Hand-over note: visit to a pump and gearbox housing plant

They need a CNC horizontal machining centre. Cast iron and steel housings now cross three machines. They want four sides cut in one clamping, with the next part set up while the machine cuts. We could sell 60 a year.

**The work**
- Part and fixture: up to 1.8 t, 1,000 mm tall, turning within a 1,050 mm circle.
- Their fixtures need an 800 mm square top, M16 holes on a 160 mm grid and a 50 mm centre bore. The top must be 1,250 mm above the floor, level with their loading stands. A fork truck loads from the front.
- Cutting travel at least 1,150 mm across, 950 mm up and 1,100 mm in depth; rapids of 40 m/min.
- 500 cm³ of carbon steel a minute, continuously. Spindle speed to 5,000 rev/min, drilling thrust 7 kN.
- They own CAT50 tooling and want 150 tools resident, each up to 120 mm across and 22 kg.
- Chips must leave without shovelling, into a wheeled cart of at least 150 litres.

**The site**
- Floor space 6 x 9 m with everything standing round the machine and its doors shut; a duct limits height to 3.9 m. Dry mass 30 t at most.
- 480 V, three-phase, 60 Hz, on a 125 A feed; shop air at 6 bar.
- Wet, two-shift work with hot chips. Guarding to ISO 16090-1, wiring to NFPA 79.

**Money**
Works cost should stay under $480,000.

**Our means**
We have machining, grinding, gear cutting, sheet metal, welding, painting and assembly halls. Regular suppliers cover forging, every usual kind of casting, plastics and rubber moulding, extrusion, heat treatment, electronics and standard machine elements.

**Design reasoning**

**What the cuts ask for**

Steel takes about 2 J/mm³, so 500 cm³/min needs 16.7 kW at the tool. The hardest load on the structure is 7 kN of drilling thrust high on a part, or far to one side of it. The hardest load on the part handling is one full fixture opposite an empty one.

**Who moves: the part or the spindle**

A cross table under a fixed column would carry the part 575 mm to each side of the middle, so its chips would miss any central trough of sensible width. I let the column travel across, the head rise in it, and the table move only in depth. The part then stays over a trough 690 mm wide. Travels are 1,300, 1,100 and 1,250 mm.

The column is a gate with the head on rails 800 mm apart. A head hung on the side of the same 1,080 mm wide column would put the thrust at least 540 mm off its middle, a twist of 3.8 kN m.

At full height, 7 kN acts 1.6 m above the X rails. These are 580 mm apart, so one rail's two blocks share a pull of about 19 kN. Size 55 roller guides serve all three axes.

**An iron bed within 30 tonnes**

One stepped bed carries both sets of rails, so no joint between them has to be aligned on site. Left solid around its trough, it would weigh about 20 t. It is therefore cored into cells with mostly 45 mm walls, in GJL-300 iron.

At 60 machines a year, the large castings are poured round foam patterns, which saves core boxes for all those cells. The shape needs no draft, but it does need machining stock: 9 mm on the bed and 5 mm on most others. Raised pads keep the milling to the seats.

**Feeds**

A 50 x 20 ball screw at 2,500 rev/min gives 50 m/min. A 30 N m servo pushes with 2π x 30 x 0.9 / 0.02 = 8.5 kN in X and Z. The head also has to be lifted, so Y gets 55 N m, or 15.6 kN, and a spring brake.

One motor bracket fits all three axes. That makes 180 a year, enough for a sand-casting pattern with a core.

Bellows would burn under hot chips, so stainless leaves cover the ways. Scissor links share each stroke over four gaps; neighbouring leaves slide at a quarter of the rapid speed instead of striking their stops.

**Spindle**

A geared spindle would pull harder at low speed, but adds gears, heat and a shift. I choose a built-in motor: 22 kW continuous, 260 N m, 6,000 rev/min. Shaft, bearings and motor form a cartridge that comes out forward.

Two tandem bearing pairs sit behind the nose, 100 mm apart. The rear pair can slide 0.5 mm each way; the 660 mm of shaft between the front and rear bearings grows by about 0.2 mm when 30 K warmer.

Disc springs hold the tool with 19 kN. Releasing it compresses them to about 23 kN, against 46 kN from the piston at 70 bar.

The shaft is case-hardening steel, ground in one holding. Its ground shoulders have run-out grooves.

**Holding and turning the part**

The fixture top is a loose iron pallet on four cones, 340 mm apart. At the top of the travel, thrust tips it with 7 x 1.3 = 9.1 kN m. The hydraulic clamp pulls with 79 kN, which resists with 79 x 0.17 = 13.4 kN m even without the part's weight.

Thrust at the part's edge, 525 mm off centre, twists the table with 3.7 kN m. Its servo and 60:1 roller cam peak at 2.4 kN m, so a hydraulic sleeve rated at 8 kN m locks it.

**Changing parts while cutting**

A sliding shuttle needs two berths outside, and moves the pallets one after the other. A double fork lifts both pallets and swaps them in one half turn, with a partition on its back that keeps the spray in. The pallets sit 800 mm from the pivot, so a 1,050 mm part sweeps a radius of 1,325 mm. The guard's posts stand at 1,418 mm.

The 140 mm lift ram gives 107 kN; two 1.8 t loads take 35 kN of it. With one side empty, the ram's 110 mm spigot bends at 14.1 kN m, or 108 N/mm², so it is 42CrMo4.

The waiting pallet stands on a turntable turned by hand. A second powered table would spend money on a motion the loader can make.

**150 tools without moving 150 tools**

A chain at 130 mm pitch would be 19.5 m long and drag 3.3 t. Fixed racks let a carrier move one tool. Six racks with 28 seats, plus three seats at the loading rack, hold 171; three more stay free for loading. Seats are 145 mm apart, and a 120 mm tool passes its neighbours in the lane with 50 mm to spare.

A magazine 1.5 m deep behind the machine would stretch 8.0 m to 9.5 m, so it stands alongside. A two-ended arm swaps tools through a shutter. One 22 kg tool loads it with 149 N m; its drive is rated at 600 N m.

The rack plates are routed from 16 mm acetal. At 360 a year, a mould for a plate 2 m tall would not pay.

**Chips and enclosure**

A hinged belt runs in the trough and climbs at 60 degrees to the cart. If chips bulk up twentyfold, 500 cm³/min becomes 10 l/min, a layer 8 mm deep on the belt at 2 m/min.

The enclosure is laser-cut, folded sheet on 50 mm square tube, whose 6 mm wall takes an M6 thread. It is welded and painted in five sections, then bolted together. Doors have locking switches on two channels.

**What we buy**

Guides, screws, bearings, servos, the roller cam, most cylinders, pumps, drives, the belt and the coolant units are catalogue items.

**Order of assembly**

1. Set the bed on its feet; add column, table slide and head, each with its rails and screw.
2. Fit the way covers, then the spindle cartridge, built aside.
3. Build up the rotary table and pallet changer.
4. Push the conveyor in from the rear, then lay the chip pans.
5. Lower the rear guard over the column; add the other sections, doors and cabinet.
6. Bolt on the magazine, then finish the wiring and piping.

**Check against the brief**

- Travels: met, 1,300 / 1,100 / 1,250 mm. Rapids: met, 50 m/min.
- Part size: met. The nose reaches 1,150 mm above the pallet, and the loading doors open 1,444 mm. They are in the front for the fork truck, over a sill at 1,000 mm.
- 1.8 t: lift force is met, as 107 kN less 35 leaves 72 kN for pallets, arm and partition, which weigh far less than 7 t. The ram's 108 N/mm² leaves out the notch at the arm's edge, so its fatigue strength must be worked out before release. Fork and table are to be tested under load.
- Fixture grid, bore and 1,250 mm height: met. The top is 800 mm square but for its corners, which are cut off 90 mm along each edge. The cuts lie 502 mm from the centre, so a fixture that fills the 1,050 mm circle overhangs them by up to 23 mm; can theirs do so? If not, the cuts must shrink to 57 mm before release, which puts them 525 mm out, and the fork's ribs must drop to clear the wider corners. The model has neither change yet: it still has the 90 mm cuts and the ribs at their present height.
- Steel removal: 660 cm³/min on power, to be tested in the cut. Below about 610 rev/min the torque no longer gives 500, so at a cutting speed of 200 m/min, cutters over about 100 mm fall short. A 120 mm cutter reaches 500 from about 230 m/min, which coated carbide stands in carbon steel. If theirs must run at 200, an 80 mm cutter does it: 260 N m x 83.3 rad/s = 21.7 kW, against the 16.7 needed.
- Speed: met, 6,000 rev/min.
- Thrust: met by the table's drive, which takes it, with 8.5 kN. Stiffness is to be tested.
- Tools: count and diameter met, 171 at 120 mm. How far 22 kg droops in an acetal seat is to be worked out with creep, and tested.
- Cart: met, about 200 litres, but unbroken heavy cutting fills it in some 20 minutes; can they change it that often?
- Floor: met, 5.33 x 8.02 m. Height: met, 3,465 mm, set by the Y motor.
- Dry mass: 26.4 t by estimate, to be weighed.
- Supply: 71 kW connected is about 85 A before losses and power factor. The full-load current with both is still to be set against the 100 A breaker and the 125 A feed. Air: met, regulated from 6 bar to 5.
- ISO 16090-1 and NFPA 79: to be tested, the 6 mm polycarbonate windows first.
- Wet two-shift work: stainless leaves cover the ways, but the life of bearings, guides and screws isn't worked out yet.
- Cost: not costed. Foam patterns, the hand-turned station and catalogue drives serve it. The parts list must be priced against the $480,000.

These weak spots stay open:
- The three linear axes read position at the motors. Each kelvin of screw warming moves the far end of X by about 18 µm. If their bore tolerances don't allow that, the axes need linear scales.
- The raised lift ram has only 205 mm of guidance, so a one-sided load presses its ends with at least 69 kN. If the bearing pressure proves too high, the ram, its bore and the gland must all reach further down; a longer gland alone would cut the lift.
- Each tool release puts about 23 kN through the front bearings at standstill, to be checked against their static rating.
- Gear and spline play leaves the change arm's hooks about 0.8 mm each way; a tolerance sum must show that holders still enter the spindle.
- Drawing out the conveyor needs about 5 m of travel to the rear, beyond the machine's own floor space. Can they clear it? If not, the conveyor needs a joint.

design.py (build123d, millimetres) builds the pieces and their assembly, and ends with product, the parts list, where each made piece names the folder of its shop programs. Part 1 of 14:

FILE: design.py
"""Horizontal machining centre with two 800 mm pallets, a 171-tool matrix magazine and a rear chip conveyor."""

import itertools
import math
from collections import defaultdict, namedtuple
from contextlib import contextmanager
from functools import cache

from build123d import *


def row(first, pitch, count):
    return [first + pitch * k for k in range(count)]


def spread(first, last, count):
    return row(first, (last - first) / (count - 1), count)


def grid(us, vs):
    return [(u, v) for u in us for v in vs]


def corners(u, v, at=(0, 0)):
    return grid((at[0] - u, at[0] + u), (at[1] - v, at[1] + v))


def middle(box):
    return (box[0] + box[1]) / 2, (box[2] + box[3]) / 2


def polar(radius, angle):
    return radius * math.cos(math.radians(angle)), radius * math.sin(math.radians(angle))


def circle(d, count, start=0):
    return [polar(d / 2, a) for a in row(start, 360 / count, count)]


# ================================================================ Sizes

# x = 0 is the machine's centre line and y = 0 the magazine's end wall; the spindle points to +y.
X_TRAVEL, Y_TRAVEL, Z_TRAVEL = 1300, 1100, 1250
PALLET, PALLET_TOP = 800, 1250
NOSE_Y = 3700
SPINDLE_X, SPINDLE_Z = X_TRAVEL / 2, 2080
SPINDLE_LOW = PALLET_TOP + 50
SPINDLE_HIGH = SPINDLE_LOW + Y_TRAVEL
TABLE_Y = NOSE_Y + 100 + Z_TRAVEL
PALLET_SWING = 800  # changer pivot to pallet centre
PIVOT_Y = TABLE_Y + PALLET_SWING
SHEET = 2
SEAM = 2  # gap between two panels
LONG_PLAY = 0.9  # added to the clearance holes of long rows
PRESS, PIN_PRESS, RUBBER_PRESS = 0.03, 0.04, 0.8  # interference on the diameter
ROOT = 0.8  # radius of the inside corners of hardened pieces
RELIEF_WIDTH, RELIEF_DEPTH = 4.5, 1  # the groove at a ground shoulder

IRON, STEEL, MILD_SHEET, STAINLESS = "cast iron GJL-300", "mild steel S235", "steel DC01", "stainless steel 304"
C45, ALLOY, CASE_STEEL, ALUMINIUM = "steel C45", "alloy steel 42CrMo4", "case-hardening steel 20MnCr5", "aluminium 6061-T6"
DARK, LIGHT, CAST_GREY, GREEN = "#5b5b62 paint", "#d2d3cf paint", "#77797c paint", "#46563f paint"
BRIGHT, BLACK = "steel", "blackened steel"

# Metric coarse threads: pitch, clearance hole, counterbore.
THREADS = {4: (0.7, 4.5, 8), 5: (0.8, 5.5, 10), 6: (1, 6.6, 11), 8: (1.25, 9, 14), 10: (1.5, 11, 17.5), 12: (1.75, 13.5, 20),
           14: (2, 15.5, 23), 16: (2, 17.5, 26), 20: (2.5, 22, 33), 24: (3, 26, 40), 36: (4, 39, 58)}

# Threaded ports for lines, plugs and sensors
Port = namedtuple("Port", "d pitch depth")
G1_8, G1_4, G3_8, G1_2 = Port(9.73, 0.907, 9), Port(13.16, 1.337, 13), Port(16.66, 1.337, 13), Port(20.96, 1.814, 15)
M8_FINE, M10_FINE, M18_FINE = Port(8, 1, 9), Port(10, 1, 12), Port(18, 1, 32)

# Bed
BED_FOOT, BED_WALL = 60, 45
BED_STOCK, STOCK, PAD = 9, 5, 5  # machining stock on the bed and on the other castings; height of a machined pad
BED_REAR, BED_STEP, BED_SHOULDER, BED_FRONT = 2130, 3030, 3318, 7050
BED_REAR_HALF, BED_FRONT_HALF = 1220, 790
X_RAIL_Z, Z_RAIL_Z, RAIL_PAD = 760, 430, 10
TROUGH_HALF, TROUGH_FLOOR = 345, 110
CHANNEL_X, CHAIN_FLOOR = (550, 750), 310  # the Z screw lies in the right channel, the energy chain in the left
BED_DRAIN = (-680, BED_FRONT - 3, CHAIN_FLOOR + 9)
BED_FEET = grid((-1270, 1270), (2230, 2950)) + grid((-840, 840), row(3900, 1000, 4))

# Roller guides, size 55
Guide = namedtuple("Guide", "width height pitch screw sink top block_width block_length holes")
GUIDE_55 = Guide(53, 44, 120, "Screw M14x45", 20, 70, 140, 170, (47.5, 58))
SHOULDER = 8  # the datum edge beside each master rail
X_RAILS_Y, X_RAIL_LENGTH, X_BLOCKS = (2280, 2860), 2440, 450
Y_RAILS_X, Y_RAIL_LENGTH, Y_BLOCKS, Y_RAIL_MIDDLE = 400, 1800, 210, 1870
Z_RAILS_X, Z_RAIL_LENGTH, Z_BLOCKS = 480, 2090, 300
Z_RAIL_MIDDLE = TABLE_Y - Z_TRAVEL / 2

# Feed drives: ball screw 50 x 20, along z from the face that takes the motor bracket
SCREW_D, SCREW_LEAD = 50, 20
NUT_D, NUT_LENGTH, NUT_FLANGE, NUT_CIRCLE = 80, 150, 20, 100
NUT_NEAR = 220  # bracket face to nut seat at the motor end of the travel
BRACKET_LENGTH, TAIL_BUFFER, TAIL_LUG = 180, 40, 50
OVERTRAVEL = 5  # from each end of the working travel to its buffer; the blocks have 30 more of rail, and 25 kN squeeze a buffer by 10
BRACKET_NOSE, BRACKET_NOSE_D = NUT_NEAR - NUT_FLANGE - TAIL_BUFFER, 100
BRACKET_FOOT, BRACKET_PILOT, PILOT_LENGTH, BRACKET_ROOM, BRACKET_CORE = 25, 125, 10, 105, 72
BUFFER_SEAT, BUFFER_COLLAR, THRUST_BORE, THRUST_Z, RING_NUT = 80, 88, 90, (20, 60), Port(95, 2, 12)
X_SCREW = (2570, 730)  # y, z
Y_SCREW = (-255, 2930)  # x on the column, y
Z_SCREW = (625, 495)  # x, z
X_BRACKET, Z_BRACKET = 930, 5670

# Column and head
COLUMN_HALF, GATE_HALF, COLUMN_WALL = 540, 330, 35
COLUMN_FOOT, COLUMN_TOP = X_RAIL_Z + GUIDE_55.top, 2900
COLUMN_BACK, COLUMN_FACE = 2170, 2990
Y_RAIL_Y = COLUMN_FACE + RAIL_PAD
HEAD_BACK = Y_RAIL_Y + GUIDE_55.top
HEAD_PLATE, HEAD_FACE = 60, 3305
CARTRIDGE_D, BARREL_BACK, BARREL_HALF = 280, 2890, 170

# Energy chains and the ways of cables and hoses
Chain = namedtuple("Chain", "size radius travel drawn")  # drawn: how far its moving end stands toward the bend
CHAIN_SIZES = {"Wide": (126, 64, 20), "Narrow": (74, 48, 15)}  # width, height, middle to the lanes of cables and hoses
CHAIN_WALL, CHAIN_SPARE, CHAIN_SCREWS, CHAIN_SINK, CHAIN_TIE = 5, 30, grid((-15, -45), [0]), 3.5, -95
TRAY_Z, X_CHAIN, Y_CHAIN, Z_CHAIN = 500, (530, 2034), (237, 40), (-705, 220)  # moving ends: (x, y) on the column, (x, z) on the head, (x, y) on the slide
CHAINS = {"X": Chain("Wide", 200, X_TRAVEL, X_TRAVEL), "Y": Chain("Wide", 175, Y_TRAVEL, SPINDLE_HIGH - SPINDLE_Z), "Z": Chain("Narrow", 125, Z_TRAVEL, Z_TRAVEL)}
LUG_HEIGHT, SOCKET_BOX, HOSE_LEDGE = 30, 45, 730

# Telescopic covers: a pantograph between the leaves spaces them evenly.
LEAF_T, LEAF_STEP, LEAF_LIP, LEAF_GAPS = 1.5, 10, 9.5, 4
LEAF_SHUT, LEAF_LAP = 14, 8  # pivot to pivot when closed; overlap when open
LINK_ARM = 178
X_COVER_Y, Y_COVER_Y, Z_COVER_Z = 3300, 3290, 740
X_COVER_IN, Y_COVER_IN, Z_COVER_IN = 226, 177, 348  # from the slide's middle to its own pivot
X_TRACK_LOW, X_TRACK_HIGH, X_TRACK_T = 764, 3080, 20
X_GROOVE, Y_GROOVE, Z_GROOVE = 14, 8, 12
X_END_PLAY, Z_END_PLAY = 6, 3  # over the X leaves, which stand in the lower track; beside each edge of the Z leaves
Y_TRACK_IN, Z_TRACK_IN = 185, 752
Y_TRACK_BACK = Y_COVER_Y - LEAF_GAPS * LEAF_STEP
Z_TRACK_FOOT, Z_TRACK_TOP = Z_COVER_Z - LEAF_GAPS * LEAF_STEP, Z_COVER_Z + 6
Z_TRACK_HALF, Z_TRACK_SCREWS = 1370, (Z_TRACK_IN + 23, 1090)
Z_END_START = Z_TRAVEL / 2 + Z_COVER_IN + LEAF_GAPS * LEAF_SHUT  # from the travel's middle to an end leaf

TABLE_BASE = 750
Z_VEE = [(-690, 0), (-300, -120), (300, -120), (690, 0)]  # the Z covers fall toward the trough
Z_SLOPE = math.degrees(math.atan2(120, 390))
Z_SLOT = 250  # half width of the opening over the conveyor
Z_WEB, Z_LEGS, Z_SKID = 35, (264, 290), 10  # each Z leaf has a web, whose legs slide on two ledges of the bed
X_LEAF_HALF = (X_TRACK_HIGH - X_TRACK_LOW - X_END_PLAY) / 2 - X_TRACK_T + X_GROOVE - 0.1
X_COVER_MIDDLE = (X_TRACK_HIGH + X_TRACK_LOW - X_END_PLAY) / 2
WIPERS, WIPER_EDGE, WIPER_STUD = {"X": (1100, spread(-1050, 1050, 15)), "Y": (Y_TRACK_IN - 3, spread(-150, 150, 4))}, 25, 8  # half length, studs
LEAF_RIB, RIB_BACK, LINK_WINDOW, LINK_WIDTH = 40, 12, (LINK_ARM + 17, 18), 24  # the X leaves' back edge is folded into a rib, with a window for the link
COVER_STRIP, COVER_STUDS, SHIELD_STRIPS = (50, 2100), spread(-980, 980, 15), (265, 385, 505)
Y_TRACK_Z, SHIELD_BRACKETS_Z = (790, 2930), (890, 2790)
LEAVES = {"X": ["X end leaf"] + 3 * ["X leaf"], "Y": ["Y end leaf"] + 3 * ["Y leaf"], "Z": ["Z end leaf", "Z low leaf", "Z middle leaf", "Z high leaf"]}

# Spindle, along z from the gauge line; the tool points to +z.
GAUGE_D, TAPER_LENGTH = 69.85, 101.6  # CAT50, 7:24
TAPER_END = GAUGE_D - TAPER_LENGTH * 7 / 24
TOOL_FLANGE, TOOL_GROOVE, TOOL_GROOVE_Z, TOOL_SLOT, KEY_WIDTH = 98.4, 91.25, 11.1, 25.7, 25.4  # CAT50
KEY_SLOT, KEY_LINE = 12, [(38, -12), (63, -12), (63, 2), (47.5, 2), (47.5, 12.5), (38, 12.5)]  # CAT50
KEY_CHAMFER, KEY_LEAD = 1, 1.5  # the foot clears the corners of its slot, the tip leads into the holder's
NOSE_D, QUILL_D, QUILL_FLANGE, PLUGS_Z = 128.57, 244, 330, -347
CAP_FACE, CAP_END, QUILL_END, FLANGE_END, CARTRIDGE_END = -6, -50, -300, HEAD_FACE - NOSE_Y, -820

# Inside the spindle
FRONT_BEARINGS, FRONT_SEAT, FRONT_BORE, FRONT_WIDTH = (-84, -108, -232, -256), 100, 150, 24  # 7020
SHAFT_SHOULDER, SPACER_Z = FRONT_BEARINGS[0] + FRONT_WIDTH, (FRONT_BEARINGS[2] + FRONT_WIDTH, FRONT_BEARINGS[1])
SPACER_LENGTH, SPACER_JET = SPACER_Z[1] - SPACER_Z[0], 12
REAR_BEARING_Z, REAR_SEAT, REAR_BORE, REAR_FLOAT = (-844, -800), 80, 125, 0.5  # a pair of 7016, with room to slide each way
ROTOR_D, AIR_GAP, HOUSING_NECK = 140, 0.6, 142  # the shaft leaves forward with its bearings and its rotor
MOTOR_Z, ROTOR_SEAT, STATOR_D, MOTOR_LEADS = (-720, -460), 90, 240, grid((-35, 35), [96])
SHAFT_END, ENCODER_SEAT, ENCODER_Z, ENCODER_GAP_R = -890, 70, -878, 51.8
JACKET_Z, JACKET_WIDTH, JACKET_FLOOR, JACKET_SEALS_Z = row(MOTOR_Z[0], 40, 7), 22, 270, (-745, -430)
SERVICES = {"jacket out": 45, "jacket in": 135, "drain": 180, "blast": 264.5, "inner oil": 275.5, "front oil": 287, "purge": 298,
            "flood": 315, "upper flood": 328}  # from the top
CAP_NOTCHES, CAP_NOTCH, CAP_SCREWS = ((44, 46), (134, 136), (179, 181), (264, 329)), 13, (22.5, 90, 157.5, 202.5, 247.5, 347.5)  # room for the fittings' socket
FLOOD_JETS, FLOOD_JET, FLOOD_PORTS = row(45, 60, 6), 4, 129.5  # 30 l/min at 7 m/s; radius of the two inlets
NOSE_SERVICES = [name for name in SERVICES if "jacket" not in name]
REAR_DUCTS, FRONT_DUCTS, GALLERY, GALLERY_SEALS = 128, 86, 106, (188, 226)  # radii of the ducts and of the flood gallery; bores of its O-rings
SPRING_Z, SPRING_D, SPRING_BORE, SEAT_END = (-695, -295), 50, 51, -280
GRIPPER_BORE, GRIPPER_RELIEF, GRIPPER_Z, DRAWBAR_TIP = 40, 49, (-235, -123.5), -210  # the locking bore ends at GRIPPER_Z[1]
PULL_STUD_END, KNOCK_OUT, EMPTY_TRAVEL = -TAPER_LENGTH - 34, 0.5, 4
DRAWBAR_D, DRAWBAR_SHOULDER, DRAWBAR_END, SIGNAL_RING = 25, -900, -1024, 3
CYLINDER_Z, CYLINDER_D, CYLINDER_CIRCLE, COVER_END = (-989, -860), 170, 148, -1060
PISTON_Z, PISTON_D, PISTON_ROD, UNCLAMP_GAP, UNCLAMP_STROKE = (-975, -945), 100, 40, 6, 15
DRAWBAR_STROKE = UNCLAMP_STROKE - UNCLAMP_GAP
CLAWS_OPEN = UNCLAMP_STROKE - KNOCK_OUT
UNCLAMP_PORTS = (PISTON_Z[0] + 1, PISTON_Z[1] + UNCLAMP_STROKE - 3.5)  # unclamp, return
COVER_Z, COVER_SEAL_Z, ROD_SEAL_Z, UNION_THREAD = CYLINDER_Z[0] - 16, -982, -920, Port(64, 2, 12)
CLAMP_SWITCHES = {60: DRAWBAR_STROKE, 0: 0, -60: -EMPTY_TRAVEL}  # angle: the signal ring's travel when released, clamped on a tool and clamped empty

# Rotary table and pallets
TABLE_D, HOUSING_TOP, TABLE_BEARING_Z = 760, 1030, 975
FACEPLATE_D, FACEPLATE_Z = 700, (1040, 1085)
CAM_AXIS, CAM_RATIO, CAM_FACE = (245.1, 860), 60, 355  # roller cam: y from the table's centre, z
CONES, CONE_D, CONE_SEAT, SOCKET_D, SOCKET_DEPTH = corners(170, 170), 76, 80, 100, 40  # taper 2:5
PALLET_HEIGHT, PALLET_RIM, PALLET_CHAMFER, PALLET_BOSS = 150, 60, 90, 660
PALLET_FOOT = PALLET_TOP - PALLET_HEIGHT
LIFT_PINS = corners(370, 150)
GRATING_Z, GRATING_PAD, TABLE_PADS = 758, [(-150, 150, 830, 890)], TABLE_D / 2 + PAD

# Inside the table
TABLE_FLOOR, HUB_FOOT, HUB_D, TABLE_BEARING_BORE = TABLE_BASE + 30, TABLE_BASE + 35, 240, 395
CAM_BEARINGS, CAM_BORE, TABLE_PLUGS_Z, TABLE_SEAL = 161, 100, (795, 840), (680, HOUSING_TOP - 6)
CAM_NUT, CAM_NUT_END, CAM_LOCK_X, CAM_KEY_X, CAM_CASE = Port(105, 2, 22), 255, 218, CAM_FACE - 42, 85
TABLE_SCREWS, APRON_SCREWS, BRAKE_PORT = corners(378, 280), corners(718, 200), (-155, -65)
BRAKE_SCREWS, BRAKE_DOWELS, DOWEL_D = circle(345, 4, 32), circle(345, 2, 77), 16  # the dowels take 23 kN each at 8000 N m
JOINT_D, JOINT_SHANK, JOINT_PIN, JOINT_PORTS, JOINT_TOP, JOINT_PORTS_Z = 150, 120, 8, 45, HUB_FOOT + 25, row(TABLE_BASE - 116, 22, 3)
CLAMP_BORE, CLAMP_ROD, CLAMP_Z, CLAMP_STROKE = 150, 90, (976, 1017), 13  # 79 kN at 70 bar
CLAMP_FLOOR, CLAMP_ROOF, CLAMP_THREAD = CLAMP_Z[0] - 3, CLAMP_Z[1] + CLAMP_STROKE, Port(160, 3, 35)
CLAMP_SEALS_Z = (993, 1040, 1065)  # piston, gland, rod
JAW, JAW_Z, JAW_TIP, JAW_TRAVEL, JAW_LIP, JAW_PLAY = 24, PALLET_FOOT + 21, 19, 7, 41, 0.5
CHECK_VALVE, CHECK_STEPS, CHECK_PLUG = Port(16, 1.5, 14), ((14, 33), (12, 51)), (-114.5, 0, FACEPLATE_Z[1] + 2)
CHECK_OUTLET = (-JOINT_PORTS - 8, 0, JOINT_TOP + 24)
STUD_KNOB, STUD_NECK, STUD_SEAT, STUD_SPIGOT, STUD_END = 50, 36, 70, 40, 80

# Pallet changer, about its pivot
ARM_Z, PALLET_LIFT = (1110, 1170), 90
ARM_GAP = PALLET_TOP - PALLET_RIM - ARM_Z[1]  # the lowered arm lies so far under both pallets
SWING_MODULE, SWING_TEETH, PINION_Z, PINION_COLLAR, PINION_PIN = 6, 40, (800, 870), (220, -32), -18
SWING_RADIUS = SWING_MODULE * SWING_TEETH / 2
RACK_AXIS, RACK_D, RACK_ENDS, RACK_CASE, RACK_GAPS = (SWING_RADIUS + 15, sum(PINION_Z) / 2), 70, (-430, 55), (-460, 455), 26
RACK_LINE, RACK_TRAVEL, RACK_ROD, STOP_FLANGE, BACKLASH = SWING_RADIUS - RACK_AXIS[0], math.pi * SWING_RADIUS, 12, 16, 0.2
RACK_GAPS_X = row(2.5 * math.pi * SWING_MODULE, -math.pi * SWING_MODULE, RACK_GAPS)
RACK_SWITCHES_X = (RACK_ENDS[0] + 8, round(RACK_ENDS[1] + RACK_TRAVEL) - 12)
HUB_Z, HUB_FLANGE_Z, FOOT_SEAT, PINION_SEAT, SWING_SEAT, SWING_BEARING_Z = (690, 1070), 1030, 140, 190, 200, (982, 1020)
RAM_Z, RAM_BORE, RAM_D, GLAND_TOP, WIPER_Z = (800, 840), 140, 120, 1095, 1085
TORQUE_PINS, TORQUE_PIN_D, LATCH_PIN_D = grid((-135, 135), [0]), 40, 20
STATION_CONES_Z = FACEPLATE_Z[1] - 1  # here two cones only centre the pallet, which stands on the turntable
RAM_SPIGOT, RAM_TOP, ARM_BOSS = 110, ARM_Z[0] + 110, 190
FORK_RIB = [(960, ARM_Z[1] - PAD), (480, 1180), (390, 1232)]  # it stays 10 under a pallet's rim wherever the corners sweep
STATION_SEAT, STATION_D, STATION_BEARING_Z, INDEX_PIN, INDEX_STROKE = PALLET_FOOT, 620, (1007, 1045), 12, 14
INDEX_Z, INDEX_LUG, INDEX_THREAD = STATION_SEAT - 28, (STATION_D / 2 + 8, STATION_D / 2 + 38), Port(24, 1.5, 30)
LATCH_PINS = [(x, s * PALLET_SWING + y) for s in (-1, 1) for x, y in LIFT_PINS[::3]]
PARTITION_HALF, PARTITION_LOW, PARTITION_TOP, SPINE_HALF, SPINE_TOP = 1410, 1153, 2850, 58, 1290
PARTITION_RIBS, PARTITION_SEAMS, PARTITION_STEP, PARTITION_WING = (-400, 400), (1450, 2040, 2610), 12, (1385, 260, 45)
HEADER_FOLD, HEADER_LIP, FLAP_ANGLE, FLAP_BEND, FLAP_T = PARTITION_TOP + PALLET_LIFT + 50, 35, 20, 65, 3  # the header's lip carries a flap

# Chip conveyor, coolant tank and chip cart; outlines are (y, z).
CASING_HALF, CASING_T, BELT_HALF, BELT_RADIUS, BELT_BEND = 330, 4, 315, 87, 250
BELT_LINE = [(6750, 255), (1560, 255), (853, 1480), (520, 1480)]  # tail shaft to head shaft, rising at 60 degrees
CHAIN_PITCH, CHAIN_ROLLER, WHEEL_TEETH, WHEEL_WIDTH, WHEEL_PIN = 63.5, 32, 8, 14, 30
HEAD_SHAFT_END, HEAD_KEY, TAIL_AXLE, TAKE_UP, FLANGE_BOLTS = -CASING_HALF - 85, 63, 40, 16, (50, 58.5)
CASING_FLOOR = [(6900, 400), (6900, 120), (1482, 120), (800, 1301)]
HOOD_HALF, HOOD_TOP = 455, 1720
LUG_LENGTH, LIFTING_LUGS = 270, [(s * (CASING_HALF + CASING_T + 4), 435) for s in (-1, 1)]
HOOD_LINE = [(205, 1180), (205, 1500), (285, HOOD_TOP), (950, HOOD_TOP)]
CHUTE_TOP, CHUTE_LEAN, CHUTE_LENGTH, CHUTE_LIP, CHUTE_CHEEKS = (810, 1260), 17, 390, (25, 50), (45, 140)
TANK_X, TANK_Y, TANK_TOP, DECK_TOP, TANK_T = (-1230, 700), (950, 1800), 354, 362, 3
FILTER_AT, DRUM_AXIS, DRUM_D, HATCH_Y = (-490, 1050), (1710, BELT_LINE[0][1]), 150, (1470, 1790)
CART_X, CART_HALF, CART_T, CART_RAIL_Z, LATCH_TOE = 40, 300, 3, 215, 260
ROCKER_R, ROCKER_FLAT, ROCKER_PEGS = 430, 22, row(-70, 200, 3)  # the pegs roll into holes in the rails
CASTOR_D, CASTOR_TRAIL, CASTOR_TOP, CASTORS_Y = 140, 35, CART_RAIL_Z - 40, (-325, 545)
HOPPER_LINE = [(-310, 845), (-310, 350), (0, 350), (790, 845)]
PRESSURE_UNIT, PRESSURE_SWITCH, LID_TOP = (-2240, -1530, 750, 1750, 125, 1040), (-1650, 880), 1068

# Splash guard
GUARD_HALF, GUARD_LEFT, GUARD_REAR, GUARD_FRONT, GUARD_LOW, GUARD_TOP = 1470, -1290, 1850, 7470, 190, 3130
POST_FOOT = 70  # the guard stands on levelling feet of its own
BAR, BAR_WALL = 50, 6  # square tube of the frames; its wall takes a full thread M6
POST_X, X_POST, REAR_POST_X = GUARD_HALF - SHEET - BAR / 2, -GUARD_LEFT - SHEET - BAR / 2, 420
REAR_POST_Y, FRONT_POST_Y = GUARD_REAR + SHEET + BAR / 2, GUARD_FRONT - SHEET - BAR / 2
X_POST_Y = X_COVER_Y - LEAF_GAPS * LEAF_STEP - LEAF_T - BAR / 2
BEAM_Z, ROOF_EDGE, CEILING_BEAM, ROOF_TAB = GUARD_TOP - BAR / 2, 4445, 150, 70
CEILING_BEAM_Y, SHOWER_Y = ROOF_EDGE + CEILING_BEAM / 2, ROOF_EDGE - 15
RIBS_X, RIBS_Y, RIB_WIDTH, CROSS_RIB_X = -290, (4645, 4950, 5060), 100, -430
WALL_X, WALL_END, WALL_POST_Y, LEDGE_Z = 1230, 4780, 4720, 885  # the wall between work area and tool changer
WALL_LINE = [(WALL_X + SHEET, 4602), (WALL_X + SHEET, 4835), (GUARD_HALF, 5160), (GUARD_HALF, PIVOT_Y - 82)]
SHUTTER_Y, SHUTTER_Z, SHUTTER_TRAVEL = (3690, 4640), (1480, 3000), 930
SHUTTER_SCREWS, SKIRT_BACK, SHUTTER_GUIDE, SKIRT_SLOT = (25, 85, 850, 910), 16, (32, 300, 24), (4, 20)
STRIP_STUD, STRIP_STUDS = (8, 1), grid([90, 200], (2440, 2800))
WALL_STRIPS = [*grid([WALL_X], (3448, 3655, 4808)), (GUARD_HALF - SHEET, 5550)]
WALL_RAILS_Z, SHUTTER_LUG = (LEDGE_Z + 30, 1350), (50, 75, 12, 30)  # a tool of 240 swings clear over the upper rail
DOOR_CORNER, DOOR_ANGLE = (-853, 3322), 14  # the operator's wall flares toward the pallet changer
DOOR_WIDTH, DOOR_SILL, DOOR_WALL, DOOR_ROOF, ROOF_RAIL_X = 1100, 1200, 2515, 3160, 2130
DOOR_TRACK_AT, WALL_FLANGE, FLANGE_SCREWS = (125, 980), 45, (850, 950)  # start and height of the door's lower track
DOOR_PAN, DOOR_RIB = 622, 50  # the door's roof is two pans with their long edges folded up
DOOR_WINDOW = (335, 845, 1450, 2470)
LOAD_WIDTH, LOAD_SILL, LOAD_TRAVEL = 740, 1000, 720
LOAD_WINDOW = (-255, 255, 1400, 2420)
HANDLE, TRACK_DEPTH, TRACK_END, SLIDERS = 200, 23, 16, {"Long": 940, "Short": 650}
TRACK_MIDDLE = 27  # half the stop between the two loading doors' sliders
TRACK_RUNS = {"Long track": [(0, SLIDERS["Long"] + DOOR_WIDTH)],
              "Double track": [(s * TRACK_MIDDLE, s * (TRACK_MIDDLE + SLIDERS["Short"] + LOAD_TRAVEL))[::s] for s in (-1, 1)]}
LOCK_DROP = 65  # from a door's sill down to its lock's bolt
REAR_T, FRONT_T = 3, 3  # the rear panels carry the supply units, the front panel the doors' lock
FRONT_FACE, SILL_POSTS = GUARD_FRONT - SHEET + FRONT_T, (57, 2430)
SERVICE_COVER, SERVICE_COVERS_Z = (770, 1020), (960, 2050)
MANIFOLD_Y, NOZZLES_X = 3470, (*row(-250, 225, 4), 865)
LAMPS_X, LAMP_AXIS, LAMP_SOCKET = (-490, 460), (140, -25), -45  # the axis lies ahead of and below the screws of the lamp's clamp
CEILING_RIB, PAN_LINE, PAN_BENDS = 30, [(BED_FRONT_HALF + SHEET, 795), (1100, LEDGE_Z)], (6, 10, 16)  # wide bends, in which no chips lodge
PIPE_D, PIPE_WALL, PIPE_BEND, PIPE_DROP = 20, 2, 40, 80
PIPE_X, PIPE_Y, PIPE_Z = (-260, 620), (4920, PIVOT_Y - BAR), GUARD_TOP - CEILING_RIB - PIPE_D / 2
PIPE_INLET = (PIPE_X[1] + PIPE_D / 2, RIBS_Y[-1], PIPE_Z)

# Electrical cabinet
CABINET_X, CABINET_Y, CABINET_Z = (-1720, GUARD_LEFT - 80), (GUARD_REAR, 3260), (300, 2380)
CABINET_LIP, LATCH_EDGE, BREAKER, FAN, FAN_HALF = 45, 50, (2155, 1900), (-1545, 476), 146
OUTLET, GASKET = (-1552, 2195), 3
SLEEVE_Y, RAIL_Z, RAIL_Y, DRIVES_Y = 2008, 780, (2130, 3080), row(2665, 125, 3)
DUCT, DUCTS_Y, DUCTS_Z = (60, 80, 1100), (1975, 3145), (950, 1550)
BOARD, BOARD_SEAT, VALVES = (200, 100, 1.6), 20, 12
CABINET_DOOR = (CABINET_Y[1] - CABINET_Y[0]) / 2 - CABINET_LIP - 3

# Tool magazine: enclosure
MAG_X, MAG_LENGTH, MAG_TOP = (1500, 3000), 5300, 3100
MAG_WIDTH = MAG_X[1] - MAG_X[0]
BASE_Z, BASE_W, BASE_JOINTS = (220, 345), 100, (2410, 4780)
BASE_MIDDLE, TIES_Y, TRAY_T = sum(BASE_Z) / 2, (3490, 4450), 3
SILL_TOP, PANEL_LOW, SIDE_SEAM, END_SEAM = BASE_Z[1] + BAR, 400, 2575, 2612
POST_W, RING_Z = 100, MAG_TOP - SHEET - BAR / 2
FIRST_BAY, BAY = 1190, 1035
SEAMS = row(FIRST_BAY, BAY, 4)
LAST_BAY = MAG_LENGTH - SEAMS[-1]
INNER_BAY = 1628
INNER_SEAMS = (*row(INNER_BAY + SHEET, INNER_BAY, 2), 4600)
SCREW_EDGE, SCREW_LOW = 24, 470
WINDOW, WINDOW_R = (-255, 255, 1135, 2155), 55
END_POST_X = 2005
HOUSING_X, HOUSING_Z, HOUSING_DEPTH, HOUSING_T = (1425, 1945), (425, 2560), 270, 2.5
ACCESS_PLATE = (1520, 1905, 920, 1320)
TOOL_DOOR, TOOL_DOOR_WINDOW = (4775, 5235, 460, 2523), (4880, 5130, 1450, 2150)
CONSOLE_Y, CONSOLE_LINE = (4240, 4630), [(0, 1095), (60, 1120), (60, 1685), (0, 1735)]
STEP_AT, STEP_BAY, STEP_T = (MAG_X[1] - 50, 4830), 490, 4  # its first upright; from upright to upright
LEG_X, LEGS_Y, LEG, LEG_FOOT, LEG_SOLE, LEG_TOP = MAG_X[1] - BASE_W / 2, (65, 1350, 2500, 3750, 4650), 100, 160, 20, 165
LEG_SEAT_D, LEG_SEAT = 46, LEG_TOP - 2  # spot face for the lock nut

# Racks: tools lie along x in seats on both edges of each upright
# A tool leaves its seat sideways into the lane between two racks, rises in it, and travels over the racks.
# Tools of 140 fill every seat; one of 240 needs empty seats round it, and none thicker than a flange higher up in its lane.
RACK_PITCH, STATION_Y, RACK_GAUGE_X, RACK_T, LANE_Z = 520, 5050, 2340, 16, 2760
RACKS_Y, RACK_X = row(690, RACK_PITCH, 6), RACK_GAUGE_X + TOOL_GROOVE_Z
TIERS, SEAT_OFFSET, SEAT_JAW, SEAT_SLIT = row(620, 145, 14), 90, 24, (63, 79)
SEAT_D, SEAT_RIB, SEAT_LIP, SEAT_RAMP = TOOL_FLANGE + 0.1, 1.8, (15, 0.7), 20
RACKS = {"Rack": (TIERS, TIERS), "Station rack": (TIERS[3:9], ())}  # toward -y and +y; three of the station's seats stay free for loading
SPINE, HOOK_NECK, HOOK_NIB, RACK_SCREW_Z = (80, 20), (-50, -30), (20, -12), TIERS[7] + 40

# Carrier, about the swivel axis of its pot
GUIDE_52 = Guide(52, 34, 500, "Screw M10x35", 11, 54, 120, 264, (85, 45))
CHANGE_Z, ARM_RADIUS, ARM_STROKE, ARM_TURN = 2215, 690, 170, 270
POT_X, POT_REACH, POT_STROKE = SPINDLE_X + 2 * ARM_RADIUS, 160, 150
POT_D, POT_BALLS_Z, POT_KEY = 90, -TAPER_LENGTH - 22, (25.2, 8.5)
ARM_FACES, GRIP_ANGLE, GRIP_Z, GRIP_STROKE = (3, 33), 155, 18.5, 7  # the change arm's plungers press 25 degrees past the holder's middle
GRIP_SEAT, GRIP_TAIL = TOOL_FLANGE / 2 + 9.5, 37
LOCK_T, LOCK_LIFT, LOCK_HALF, LOCK_SCREWS, LOCK_SPRING_Z, ARM_GLAND_FACE = 6, 12, 602.5, grid((-40, 40), [0]), (-9, 25), -15
CARRIER_Y = NOSE_Y - POT_REACH
CARRIER_SPAN, LIFT_SPAN = (RACKS_Y[0] - RACK_PITCH / 2, STATION_Y - SEAT_OFFSET), (TIERS[0], LANE_Z)
MAST_X, MAST, TRACK_Z, TRAVEL_RAIL_X = 1715, 150, BASE_Z[1] + 20, 1665
TROLLEY_Z = TRACK_Z + GUIDE_52.top
MAST_Z, MAST_FACE = (TROLLEY_Z + 45, 2975), MAST_X + MAST / 2
GEAR_RACK, PITCH_LINE, PINION_D, GEAR_SHAFT = 24, 22, 60, 79  # racks and pinions are drawn to their pitch lines
TRAVEL_PINION = (1740 + PITCH_LINE + PINION_D / 2, 215)
LIFT_PINION = (MAST_FACE + PITCH_LINE + PINION_D / 2, -60)
TRAVEL_RAIL, LIFT_RAIL, CARRIER_STOP, STOP_HEIGHT = (55, 5245), (MAST_Z[0] + 6, MAST_Z[1] - 5), 18, 22
TRAVEL_CHAIN, LIFT_CHAIN = (1952, 105), (1680, -40)  # moving ends: (x, y) on the trolley, (x, z) on the lift carriage
CHAINS |= {"Travel": Chain("Narrow", 90, CARRIER_SPAN[1] - CARRIER_SPAN[0], CARRIER_SPAN[1] - CARRIER_Y),
           "Lift": Chain("Narrow", 90, LIFT_SPAN[1] - LIFT_SPAN[0], LIFT_SPAN[1] - CHANGE_Z)}
CHAIN_SPANS = {name: 2 * chain.radius + CHAIN_SIZES[chain.size][1] + CHAIN_WALL for name, chain in CHAINS.items()}  # from seat to seat

# Drive of the change arm, along z from the gauge plane; x points up
ARM_SHAFT_D, ARM_SHAFT_Z, ARM_MORTISE, ARM_SCREWS = 60, (-515, 23), 44, circle(36, 4, 45)
ARM_TENON = ARM_MORTISE - 0.14
SPLINES, SPLINE_CORE, SPLINE_WIDTH, SPLINE_END = row(0, 45, 8), 52, 10, -250  # ISO 14, 8 x 52 x 60
SPLINE_FLOOR, SPLINE_GROOVE, SPLINE_ROOT, TENON_ROOT = 23.9, 8, 1, 1
SPLINE_LANE = (SPLINE_WIDTH - 0.03 + SPLINE_GROOVE) / 2  # from a tooth's middle to the groove beside it
ARM_MODULE, ARM_TEETH, ARM_TEETH_Z, ARM_HUB, ARM_HUB_Z = 3, 30, (-225, -175), 75, (-345, -155)
ARM_PITCH_R, ARM_BACKLASH = ARM_MODULE * ARM_TEETH / 2, 0.03  # teeth and splines leave the hooks 0.8 each way
ARM_RACK_AXIS, ARM_RACK_D, ARM_RACK_ENDS = (ARM_PITCH_R + 10, sum(ARM_TEETH_Z) / 2), 50, (-45, 280)
ARM_RACK_LINE, ARM_RACK_TRAVEL = ARM_PITCH_R - ARM_RACK_AXIS[0], math.radians(ARM_TURN) * ARM_PITCH_R
ARM_RACK_GAPS = row(25.5 * math.pi * ARM_MODULE, -math.pi * ARM_MODULE, 29)
ARM_CASE_Z, ARM_CASE_X, ARM_CASE_FOOT, ARM_GEAR_ROOM = (-595, -45), (-340, 315), (-95, 145, -360, -60), 97
ARM_GLAND_THREAD, CYLINDER_NOSE, ARM_WIPER_Z, ARM_OILER = Port(100, 2, 25), Port(56, 2, 25), -44, (110, ARM_RACK_AXIS[0], -252)


# ---------------------------------------------------------------- Features

ADD, CUT, KEEP = Mode.ADD, Mode.SUBTRACT, Mode.INTERSECT
RIGHT, LEFT, FRONT, REAR, UP, DOWN = (1, 0, 0), (-1, 0, 0), (0, 1, 0), (0, -1, 0), (0, 0, 1), (0, 0, -1)
ALONG = {"X": RIGHT, "Y": FRONT, "Z": UP}
SIDES = (-1, 1)


def across(axis, at):
    """The sketch plane square to an axis. Its coordinates are (y, z) on X, (x, z) on Y and (x, y) on Z."""
    return {"X": Plane.YZ.offset(at), "Y": Plane.XZ.offset(-at), "Z": Plane.XY.offset(at)}[axis]


def block(x0, x1, y0, y1, z0, z1, mode=ADD):
    with Locations(((x0 + x1) / 2, (y0 + y1) / 2, (z0 + z1) / 2)):
        Box(abs(x1 - x0), abs(y1 - y0), abs(z1 - z0), mode=mode)


def prism(axis, outline, start, end, r=0, mode=ADD):
    """An outline, its corners rounded to r, extruded along an axis."""
    with BuildSketch(across(axis, start)) as section:
        Polygon(*outline, align=None)
        if r:
            fillet(section.vertices(), r)
    extrude(section.sketch, end - start, dir=ALONG[axis], mode=mode)


def pads(axis, boxes, start, end, r=0, mode=ADD):
    """Rectangles (u0, u1, v0, v1) with corner radius r, extruded along an axis."""
    with BuildSketch(across(axis, start)) as section:
        for u0, u1, v0, v1 in boxes:
            with Locations(((u0 + u1) / 2, (v0 + v1) / 2)):
                if r:
                    RectangleRounded(abs(u1 - u0), abs(v1 - v0), r)
                else:
                    Rectangle(abs(u1 - u0), abs(v1 - v0))
    extrude(section.sketch, end - start, dir=ALONG[axis], mode=mode)


def pockets(axis, boxes, start, end, r=0):
    pads(axis, boxes, start, end, r, CUT)


def bosses(axis, d, start, end, centres=((0, 0),), mode=ADD):
    with BuildSketch(across(axis, start)) as section:
        with Locations(*centres):
            Circle(d / 2)
    extrude(section.sketch, end - start, dir=ALONG[axis], mode=mode)


def bores(axis, d, start, end, centres=((0, 0),)):
    bosses(axis, d, start, end, centres, CUT)


def turned(profile, mode=ADD):
    """A closed profile of (diameter, z), revolved about Z; a third number chamfers that corner."""
    with BuildSketch(Plane.XZ) as section:
        Polygon(*[(d / 2, z) for d, z, *_ in profile], align=None)
        for d, z, size in [corner for corner in profile if len(corner) == 3]:
            chamfer(section.vertices().sort_by_distance((d / 2, z))[0], size)
    revolve(section.sketch, Axis.Z, mode=mode)


def stepped(start, *steps, bore=0, mode=ADD):
    """A stepped shaft along Z from start: each step is (diameter, the z at which it ends)."""
    profile, z = [(bore, start)], start
    for d, end in steps:
        profile += [(d, z), (d, end)]
        z = end
    turned([*profile, (bore, z)], mode)


def seal_groove(d, z, cord, in_bore=False):
    """The groove of an O-ring that seals on a diameter, squeezed by 15%."""
    floor = d + 1.7 * cord * (1 if in_bore else -1)
    stepped(z - cord / 2 - 0.25, (max(d, floor), z + cord / 2 + 0.25), bore=min(d, floor), mode=CUT)


def wheel_relief(d, z, side):
    """The groove into which the grinding wheel runs out, on one side of the shoulder at z."""
    stepped(z, (d + 1, z + side * RELIEF_WIDTH), bore=d - 2 * RELIEF_DEPTH, mode=CUT)


def round_roots(builder):
    """Rounds the inside corners of a turned piece that is hardened."""
    def mostly_metal(edge):
        return sum(builder.part.is_inside((0, edge.radius + r, edge.arc_center.Z + z)) for r, z in circle(0.1, 8, 22.5)) > 4
    fillet(builder.edges().filter_by(GeomType.CIRCLE).filter_by(mostly_metal), ROOT)


def cells(axis, boxes, start, end, r=30):
    """Cored rooms of a casting, with all their corners filled in."""
    for u0, u1, v0, v1 in boxes:
        with BuildPart(mode=Mode.PRIVATE) as core:
            pads(axis, [(u0, u1, v0, v1)], start, end, r)
            chamfer(core.faces().filter_by(Axis((0, 0, 0), ALONG[axis])).edges(), r / 2)
        add(core.part, mode=CUT)


def folded(axis, path, start, end, t=SHEET, r=None):
    """Sheet folded about lines along an axis. The path is one face, the metal lies to its left; inside radius r, one for each bend, or t."""
    radii = r if isinstance(r, tuple) else [r or t] * (len(path) - 2)
    face = [Vector(*p) for p in path]
    ways = [(b - a).normalized() for a, b in zip(face, face[1:])]
    lefts = [Vector(-w.Y, w.X) for w in ways]
    back = [p + (a + b) * (t / (1 + a.dot(b))) for p, a, b in zip(face, [lefts[0], *lefts], [*lefts, lefts[-1]])]
    with BuildSketch(across(axis, start)) as section:
        Polygon(*face, *back[::-1], align=None)
        for k, radius in enumerate(radii, 1):
            inside, outside = (back[k], face[k]) if ways[k - 1].cross(ways[k]).Z > 0 else (face[k], back[k])
            fillet(section.vertices().sort_by_distance(inside)[0], radius)
            fillet(section.vertices().sort_by_distance(outside)[0], radius + t)
    extrude(section.sketch, end - start, dir=ALONG[axis])


def drilled(hole):
    return Solid.make_cylinder(hole.d / 2, hole.depth, Plane(hole.at, z_dir=hole.along))


def screw_holes(piece, builder):
    """The clearance holes, counterbores and tapped holes for the screws that pass through or go into a piece."""
    Machined(piece, builder).cut()


def tie_lugs(piece):
    """Lugs that are cast or welded on, each with an eye for a cable tie."""
    for place, height in LUGS[piece]:
        with BuildSketch(place * Rot(90, 0, 0)) as lug:
            Polygon((-30, 0), (30, 0), (30, -height - 12), (-30, -height - 12), align=None)
            fillet(lug.vertices().group_by(Axis.Y)[-1], 8)
            with Locations((0, -20)):
                Circle(8, mode=CUT)
        extrude(lug.sketch, 10, both=True)


def on_axis(axis, level, u, v):
    """The point at (u, v) of the plane across an axis."""
    point = [u, v]
    point.insert("XYZ".index(axis), level)
    return tuple(point)


def around(radius, angle, z):
    return (*polar(radius, angle), z)


Hole = namedtuple("Hole", "kind d depth at along pitch", defaults=[None])  # kind: clear, counterbore, drill, fit or tap
Milled = namedtuple("Milled", "axis box floor top r island")
MACHINED = {}


class Machined:
    """What is milled, bored, drilled and tapped in a casting or a turned blank, its screw holes included."""

    def __init__(self, piece, builder):
        self.builder, self.blank, self.milled, self.slots, self.holes = builder, builder.part, [], [], list(HOLES[piece])
        MACHINED[piece] = self

    def __enter__(self):
        return self

    def __exit__(self, *_):
        self.cut()

    def cut(self):
        self.turned, rooms = self.builder.part, []
        for cut in self.milled + self.slots:
            with BuildPart(mode=Mode.PRIVATE) as room:
                pads(cut.axis, [cut.box], cut.floor, cut.top, cut.r)
                if cut.island:
                    bores(cut.axis, cut.island, cut.floor, cut.top)
            rooms.append(room.part)
        for tools in (rooms, *[[drilled(h) for h in self.holes if (h.kind in ("clear", "drill")) == plain] for plain in (False, True)]):
            if tools:
                add(tools, mode=CUT)

    def mill(self, axis, boxes, floor, top, r=0, island=0):
        """Faces milled from top down to floor; with r, pockets with such corners."""
        self.milled += [Milled(axis, (*sorted(box[:2]), *sorted(box[2:])), floor, top, r, island) for box in boxes]

    def slot(self, axis, box, start, end, r):
        """A slot that runs out along an axis, the corners of its floor rounded to r."""
        self.slots.append(Milled(axis, box, start, end, r, 0))

    def hole(self, kind, d, start, end, pitch=None):
        way = Vector(end) - Vector(start)
        self.holes.append(Hole(kind, d, round(way.length, 3), numbers(start), tuple(way.normalized()), pitch))

    def holes_at(self, kind, axis, d, start, end, centres=((0, 0),), pitch=None):
        for centre in centres:
            self.hole(kind, d, on_axis(axis, start, *centre), on_axis(axis, end, *centre), pitch)

    def port(self, size, mouth, end, passage=0):
        """A threaded port that points toward end, and the passage that leads there."""
        floor = Vector(mouth) + (Vector(end) - Vector(mouth)).normalized() * size.depth
        self.hole("tap", size.d, mouth, floor, size.pitch)
        if passage:
            self.hole("drill", passage, mouth, end)


def wider(boxes, by=2):
    return [(min(u0, u1) - by, max(u0, u1) + by, min(v0, v1) - by, max(v0, v1) + by) for u0, u1, v0, v1 in boxes]


def squares(centres, u, v=None):
    return [(a - u, a + u, b - (v or u), b + (v or u)) for a, b in centres]


def ring(outside, inside, length):
    with BuildPart() as part:
        stepped(0, (outside, length), bore=inside)
    return part.part


def plate(piece, x0, x1, y0, y1, z0, z1):
    with BuildPart() as part:
        block(x0, x1, y0, y1, z0, z1)
        screw_holes(piece, part)
    return part.part


# ---------------------------------------------------------------- Parts list and fitting

PIECES, PLACES, HOLES, LUGS, BODIES = {}, defaultdict(list), defaultdict(list), defaultdict(list), defaultdict(list, frame=[])
JOINS, JOINTS, STOPS, LOOPS, COUPLES, FOLLOWERS, DRIVES, SPRINGS, HARNESSES, ORDER = ([] for _ in range(10))
BENCHES = [ORDER]


def made(name, material, finish, **more):
    """Enters a made piece in the parts list."""
    def enter(make):
        PIECES[name] = {"folder": make.__name__.removeprefix("make_"), "material": material, "finish": finish, **more}
        make.piece = name
        return cache(make)
    return enter


def bought(name, what, finish=None, kg=None, **more):
    """Enters a bought piece in the parts list."""
    PIECES[name] = {"bought": what, **({"finish": finish} if finish else {}), **({"grams": round(kg * 1000)} if kg else {}), **more}
    return cache


def thread(d, pitch, start, end, male=True):
    """A thread between two points, or between two heights on the piece's Z axis."""
    start, end = [list(p) if isinstance(p, tuple) else [0, 0, p] for p in (start, end)]
    return {"male": male, "d": d, "pitch": pitch, "from": start, "to": end}


def numbers(vector):
    return tuple(round(v, 4) + 0.0 for v in vector)


def facing(way, at=(0, 0, 0), x=None):
    """The place that turns a piece's Z axis to way."""
    return Plane(at, x_dir=x or (FRONT if abs(way[0]) > 0.9 else RIGHT), z_dir=way).location


def piece_of(copy):
    return copy.rpartition("-")[0]


def place_of(copy):
    return PLACES[piece_of(copy)][int(copy.rpartition("-")[2]) - 1]


def join(how, first, *others):
    JOINS.extend([first, other, how] for other in others)


def note_hole(copy, kind, d, mouth, start, end, pitch=None):
    """Enters a hole in a copy's piece, from start to end below the mouth."""
    own = place_of(copy).inverse() * mouth
    at, tip = [(own * Pos(0, 0, -depth)).position for depth in (start, end)]
    hole, piece = Hole(kind, d, round(end - start, 2), numbers(at), numbers((tip - at).normalized()), pitch), piece_of(copy)
    if not any(other == hole or kind == "tap" and other.depth > hole.depth and other._replace(depth=hole.depth) == hole for other in HOLES[piece]):
        HOLES[piece].append(hole)
        if kind == "tap" and "bought" in PIECES[piece]:
            PIECES[piece].setdefault("threads", []).append(thread(d, pitch or THREADS[d][0], hole.at, numbers(tip), male=False))


class Module:
    """Fits pieces to one body, in coordinates of its own."""

    def __init__(self, body, origin=Location()):
        self.body, self.origin = body, origin

    def at(self, place=Location(), body=None):
        return Module(body or self.body, self.origin * place)

    def point(self, *p):
        return numbers((self.origin * Pos(*p)).position)

    def way(self, way):
        return numbers((self.origin * Pos(*way)).position - self.origin.position)

    def copy(self, piece, place=Location()):
        PLACES[piece].append(self.origin * place)
        BODIES[self.body].append(f"{piece}-{len(PLACES[piece])}")
        return BODIES[self.body][-1]

    def put(self, *copies, way=UP, travel=300):
        """One step of the order; way is where the copies come from, or a list of moves from their place outward."""
        coming = {"path": [self.way(move) for move in way]} if isinstance(way, list) else {"from": self.way(way), "travel": travel}
        BENCHES[-1].append({"put": list(copies), **(coming if BENCHES[-1] else {})})
        return copies

    def lay(self, piece, place=Location(), how="opened"):
        """A ring or chain that is laid in place."""
        BENCHES[-1].append({"put": [self.copy(piece, place)], "in_place": how})
        return BODIES[self.body][-1]

    def fit(self, piece, place=Location(), way=UP, travel=300):
        return self.put(self.copy(piece, place), way=way, travel=travel)[0]

    def fit_all(self, piece, places, way=UP, travel=300):
        return self.put(*[self.copy(piece, place) for place in places], way=way, travel=travel)

    def unit(self, fixed, moving, body, place=Location(), way=UP, travel=300):
        """A bought unit: its fixed part on this body, its moving part on another."""
        return self.put(self.copy(fixed, place), self.at(body=body).copy(moving, place), way=way, travel=travel)

    @contextmanager
    def bench(self, name, way=UP, travel=300):
        """What is fitted inside is built aside and goes in as one."""
        BENCHES.append([])
        yield
        steps = BENCHES.pop()
        BENCHES[-1].append({"group": name, "steps": steps})
        self.put("@" + name, way=way, travel=travel)

    def screws(self, screw, way, level, points, through, into, grip, sink=0, travel=None, path=None, play=0):
        """Screws that come from way onto the face at level, pass grip of the copies in through, and hold in another. Holes that lie far apart get more play."""
        d, length = map(int, screw.rpartition("M")[2].split("x"))
        pitch, clear, counterbore = THREADS[d]
        axis, places = [abs(w) for w in way].index(1), []
        for point in points:
            place = facing(way, (*point[:axis], level, *point[axis:]))
            mouth = self.origin * place
            for k, copy in enumerate([through] if isinstance(through, str) else through):
                note_hole(copy, "clear", round(clear + play, 1), mouth, 0, grip)
                if sink and not k:
                    note_hole(copy, "counterbore", counterbore + math.ceil(play), mouth, 0, sink)
            holder = into if isinstance(into, str) else into((mouth * Pos(0, 0, -grip - 1)).position)
            note_hole(holder, "tap", d, mouth, grip, math.ceil(sink + length + 2 * pitch))
            places.append(place * Pos(0, 0, -sink))
        return self.fit_all(screw, places, path or way, travel or length + sink + 5)

    def joint(self, name, kind, moves, at, axis, span=None, **more):
        JOINTS.append({"name": name, "type": kind, "on": self.body, "moves": moves, "at": self.point(*at), "axis": self.way(axis),
                       **({"range": span} if span else {}), **more})


def stop(joint, at, first, second):
    STOPS.append({"joint": joint, "at": at, "between": [first, second]})


def drive(joint, by, rated, peak, speed, brake=False, **more):
    DRIVES.append({"joint": joint, "by": list(by), "rated": rated, "peak": peak, "speed": speed, "brake": brake, **more})


def couple(follows, driver, ratio, between, **more):
    COUPLES.append({"follows": follows, "drive": driver, "ratio": ratio, "between": list(between), **more})


# ---------------------------------------------------------------- Harnesses

Lead = namedtuple("Lead", "kind d amps", defaults=[0])
PLUGS = {"M8": 30, "M12": 40, "M17": 52, "M23": 64, "D-sub": 34, "RJ45": 22, "ferrule": 5, "screw": 2, "spring": 2}  # how far each stands out of its socket
SLACK = 1.005


@cache
def step_of(copy):
    """The step of the order at which a copy, or the group that holds it, comes to the machine."""
    def holds(step):
        return copy in step.get("put", ()) or any(map(holds, step.get("steps", ())))
    return next(k + ("group" in step) for k, step in enumerate(ORDER) if holds(step))


def rounded(path, radius):
    """The same way, with three points on an arc for each corner."""
    points = [path[0]]
    for k, corner in enumerate(path[1:-1], 1):
        back, on = path[k - 1] - corner, path[k + 1] - corner
        half = math.radians(180 - back.get_angle(on)) / 2
        reach = min(radius * math.tan(half), back.length * (0.9 if k == 1 else 0.48), on.length * (0.9 if k == len(path) - 2 else 0.48))
        back, on = back.normalized() * reach, on.normalized() * reach
        points += [corner + back, corner + (back + on) / (2 + 2 * math.cos(half)), corner + on] if reach > 5 else [corner]
    return [*points, path[-1]]
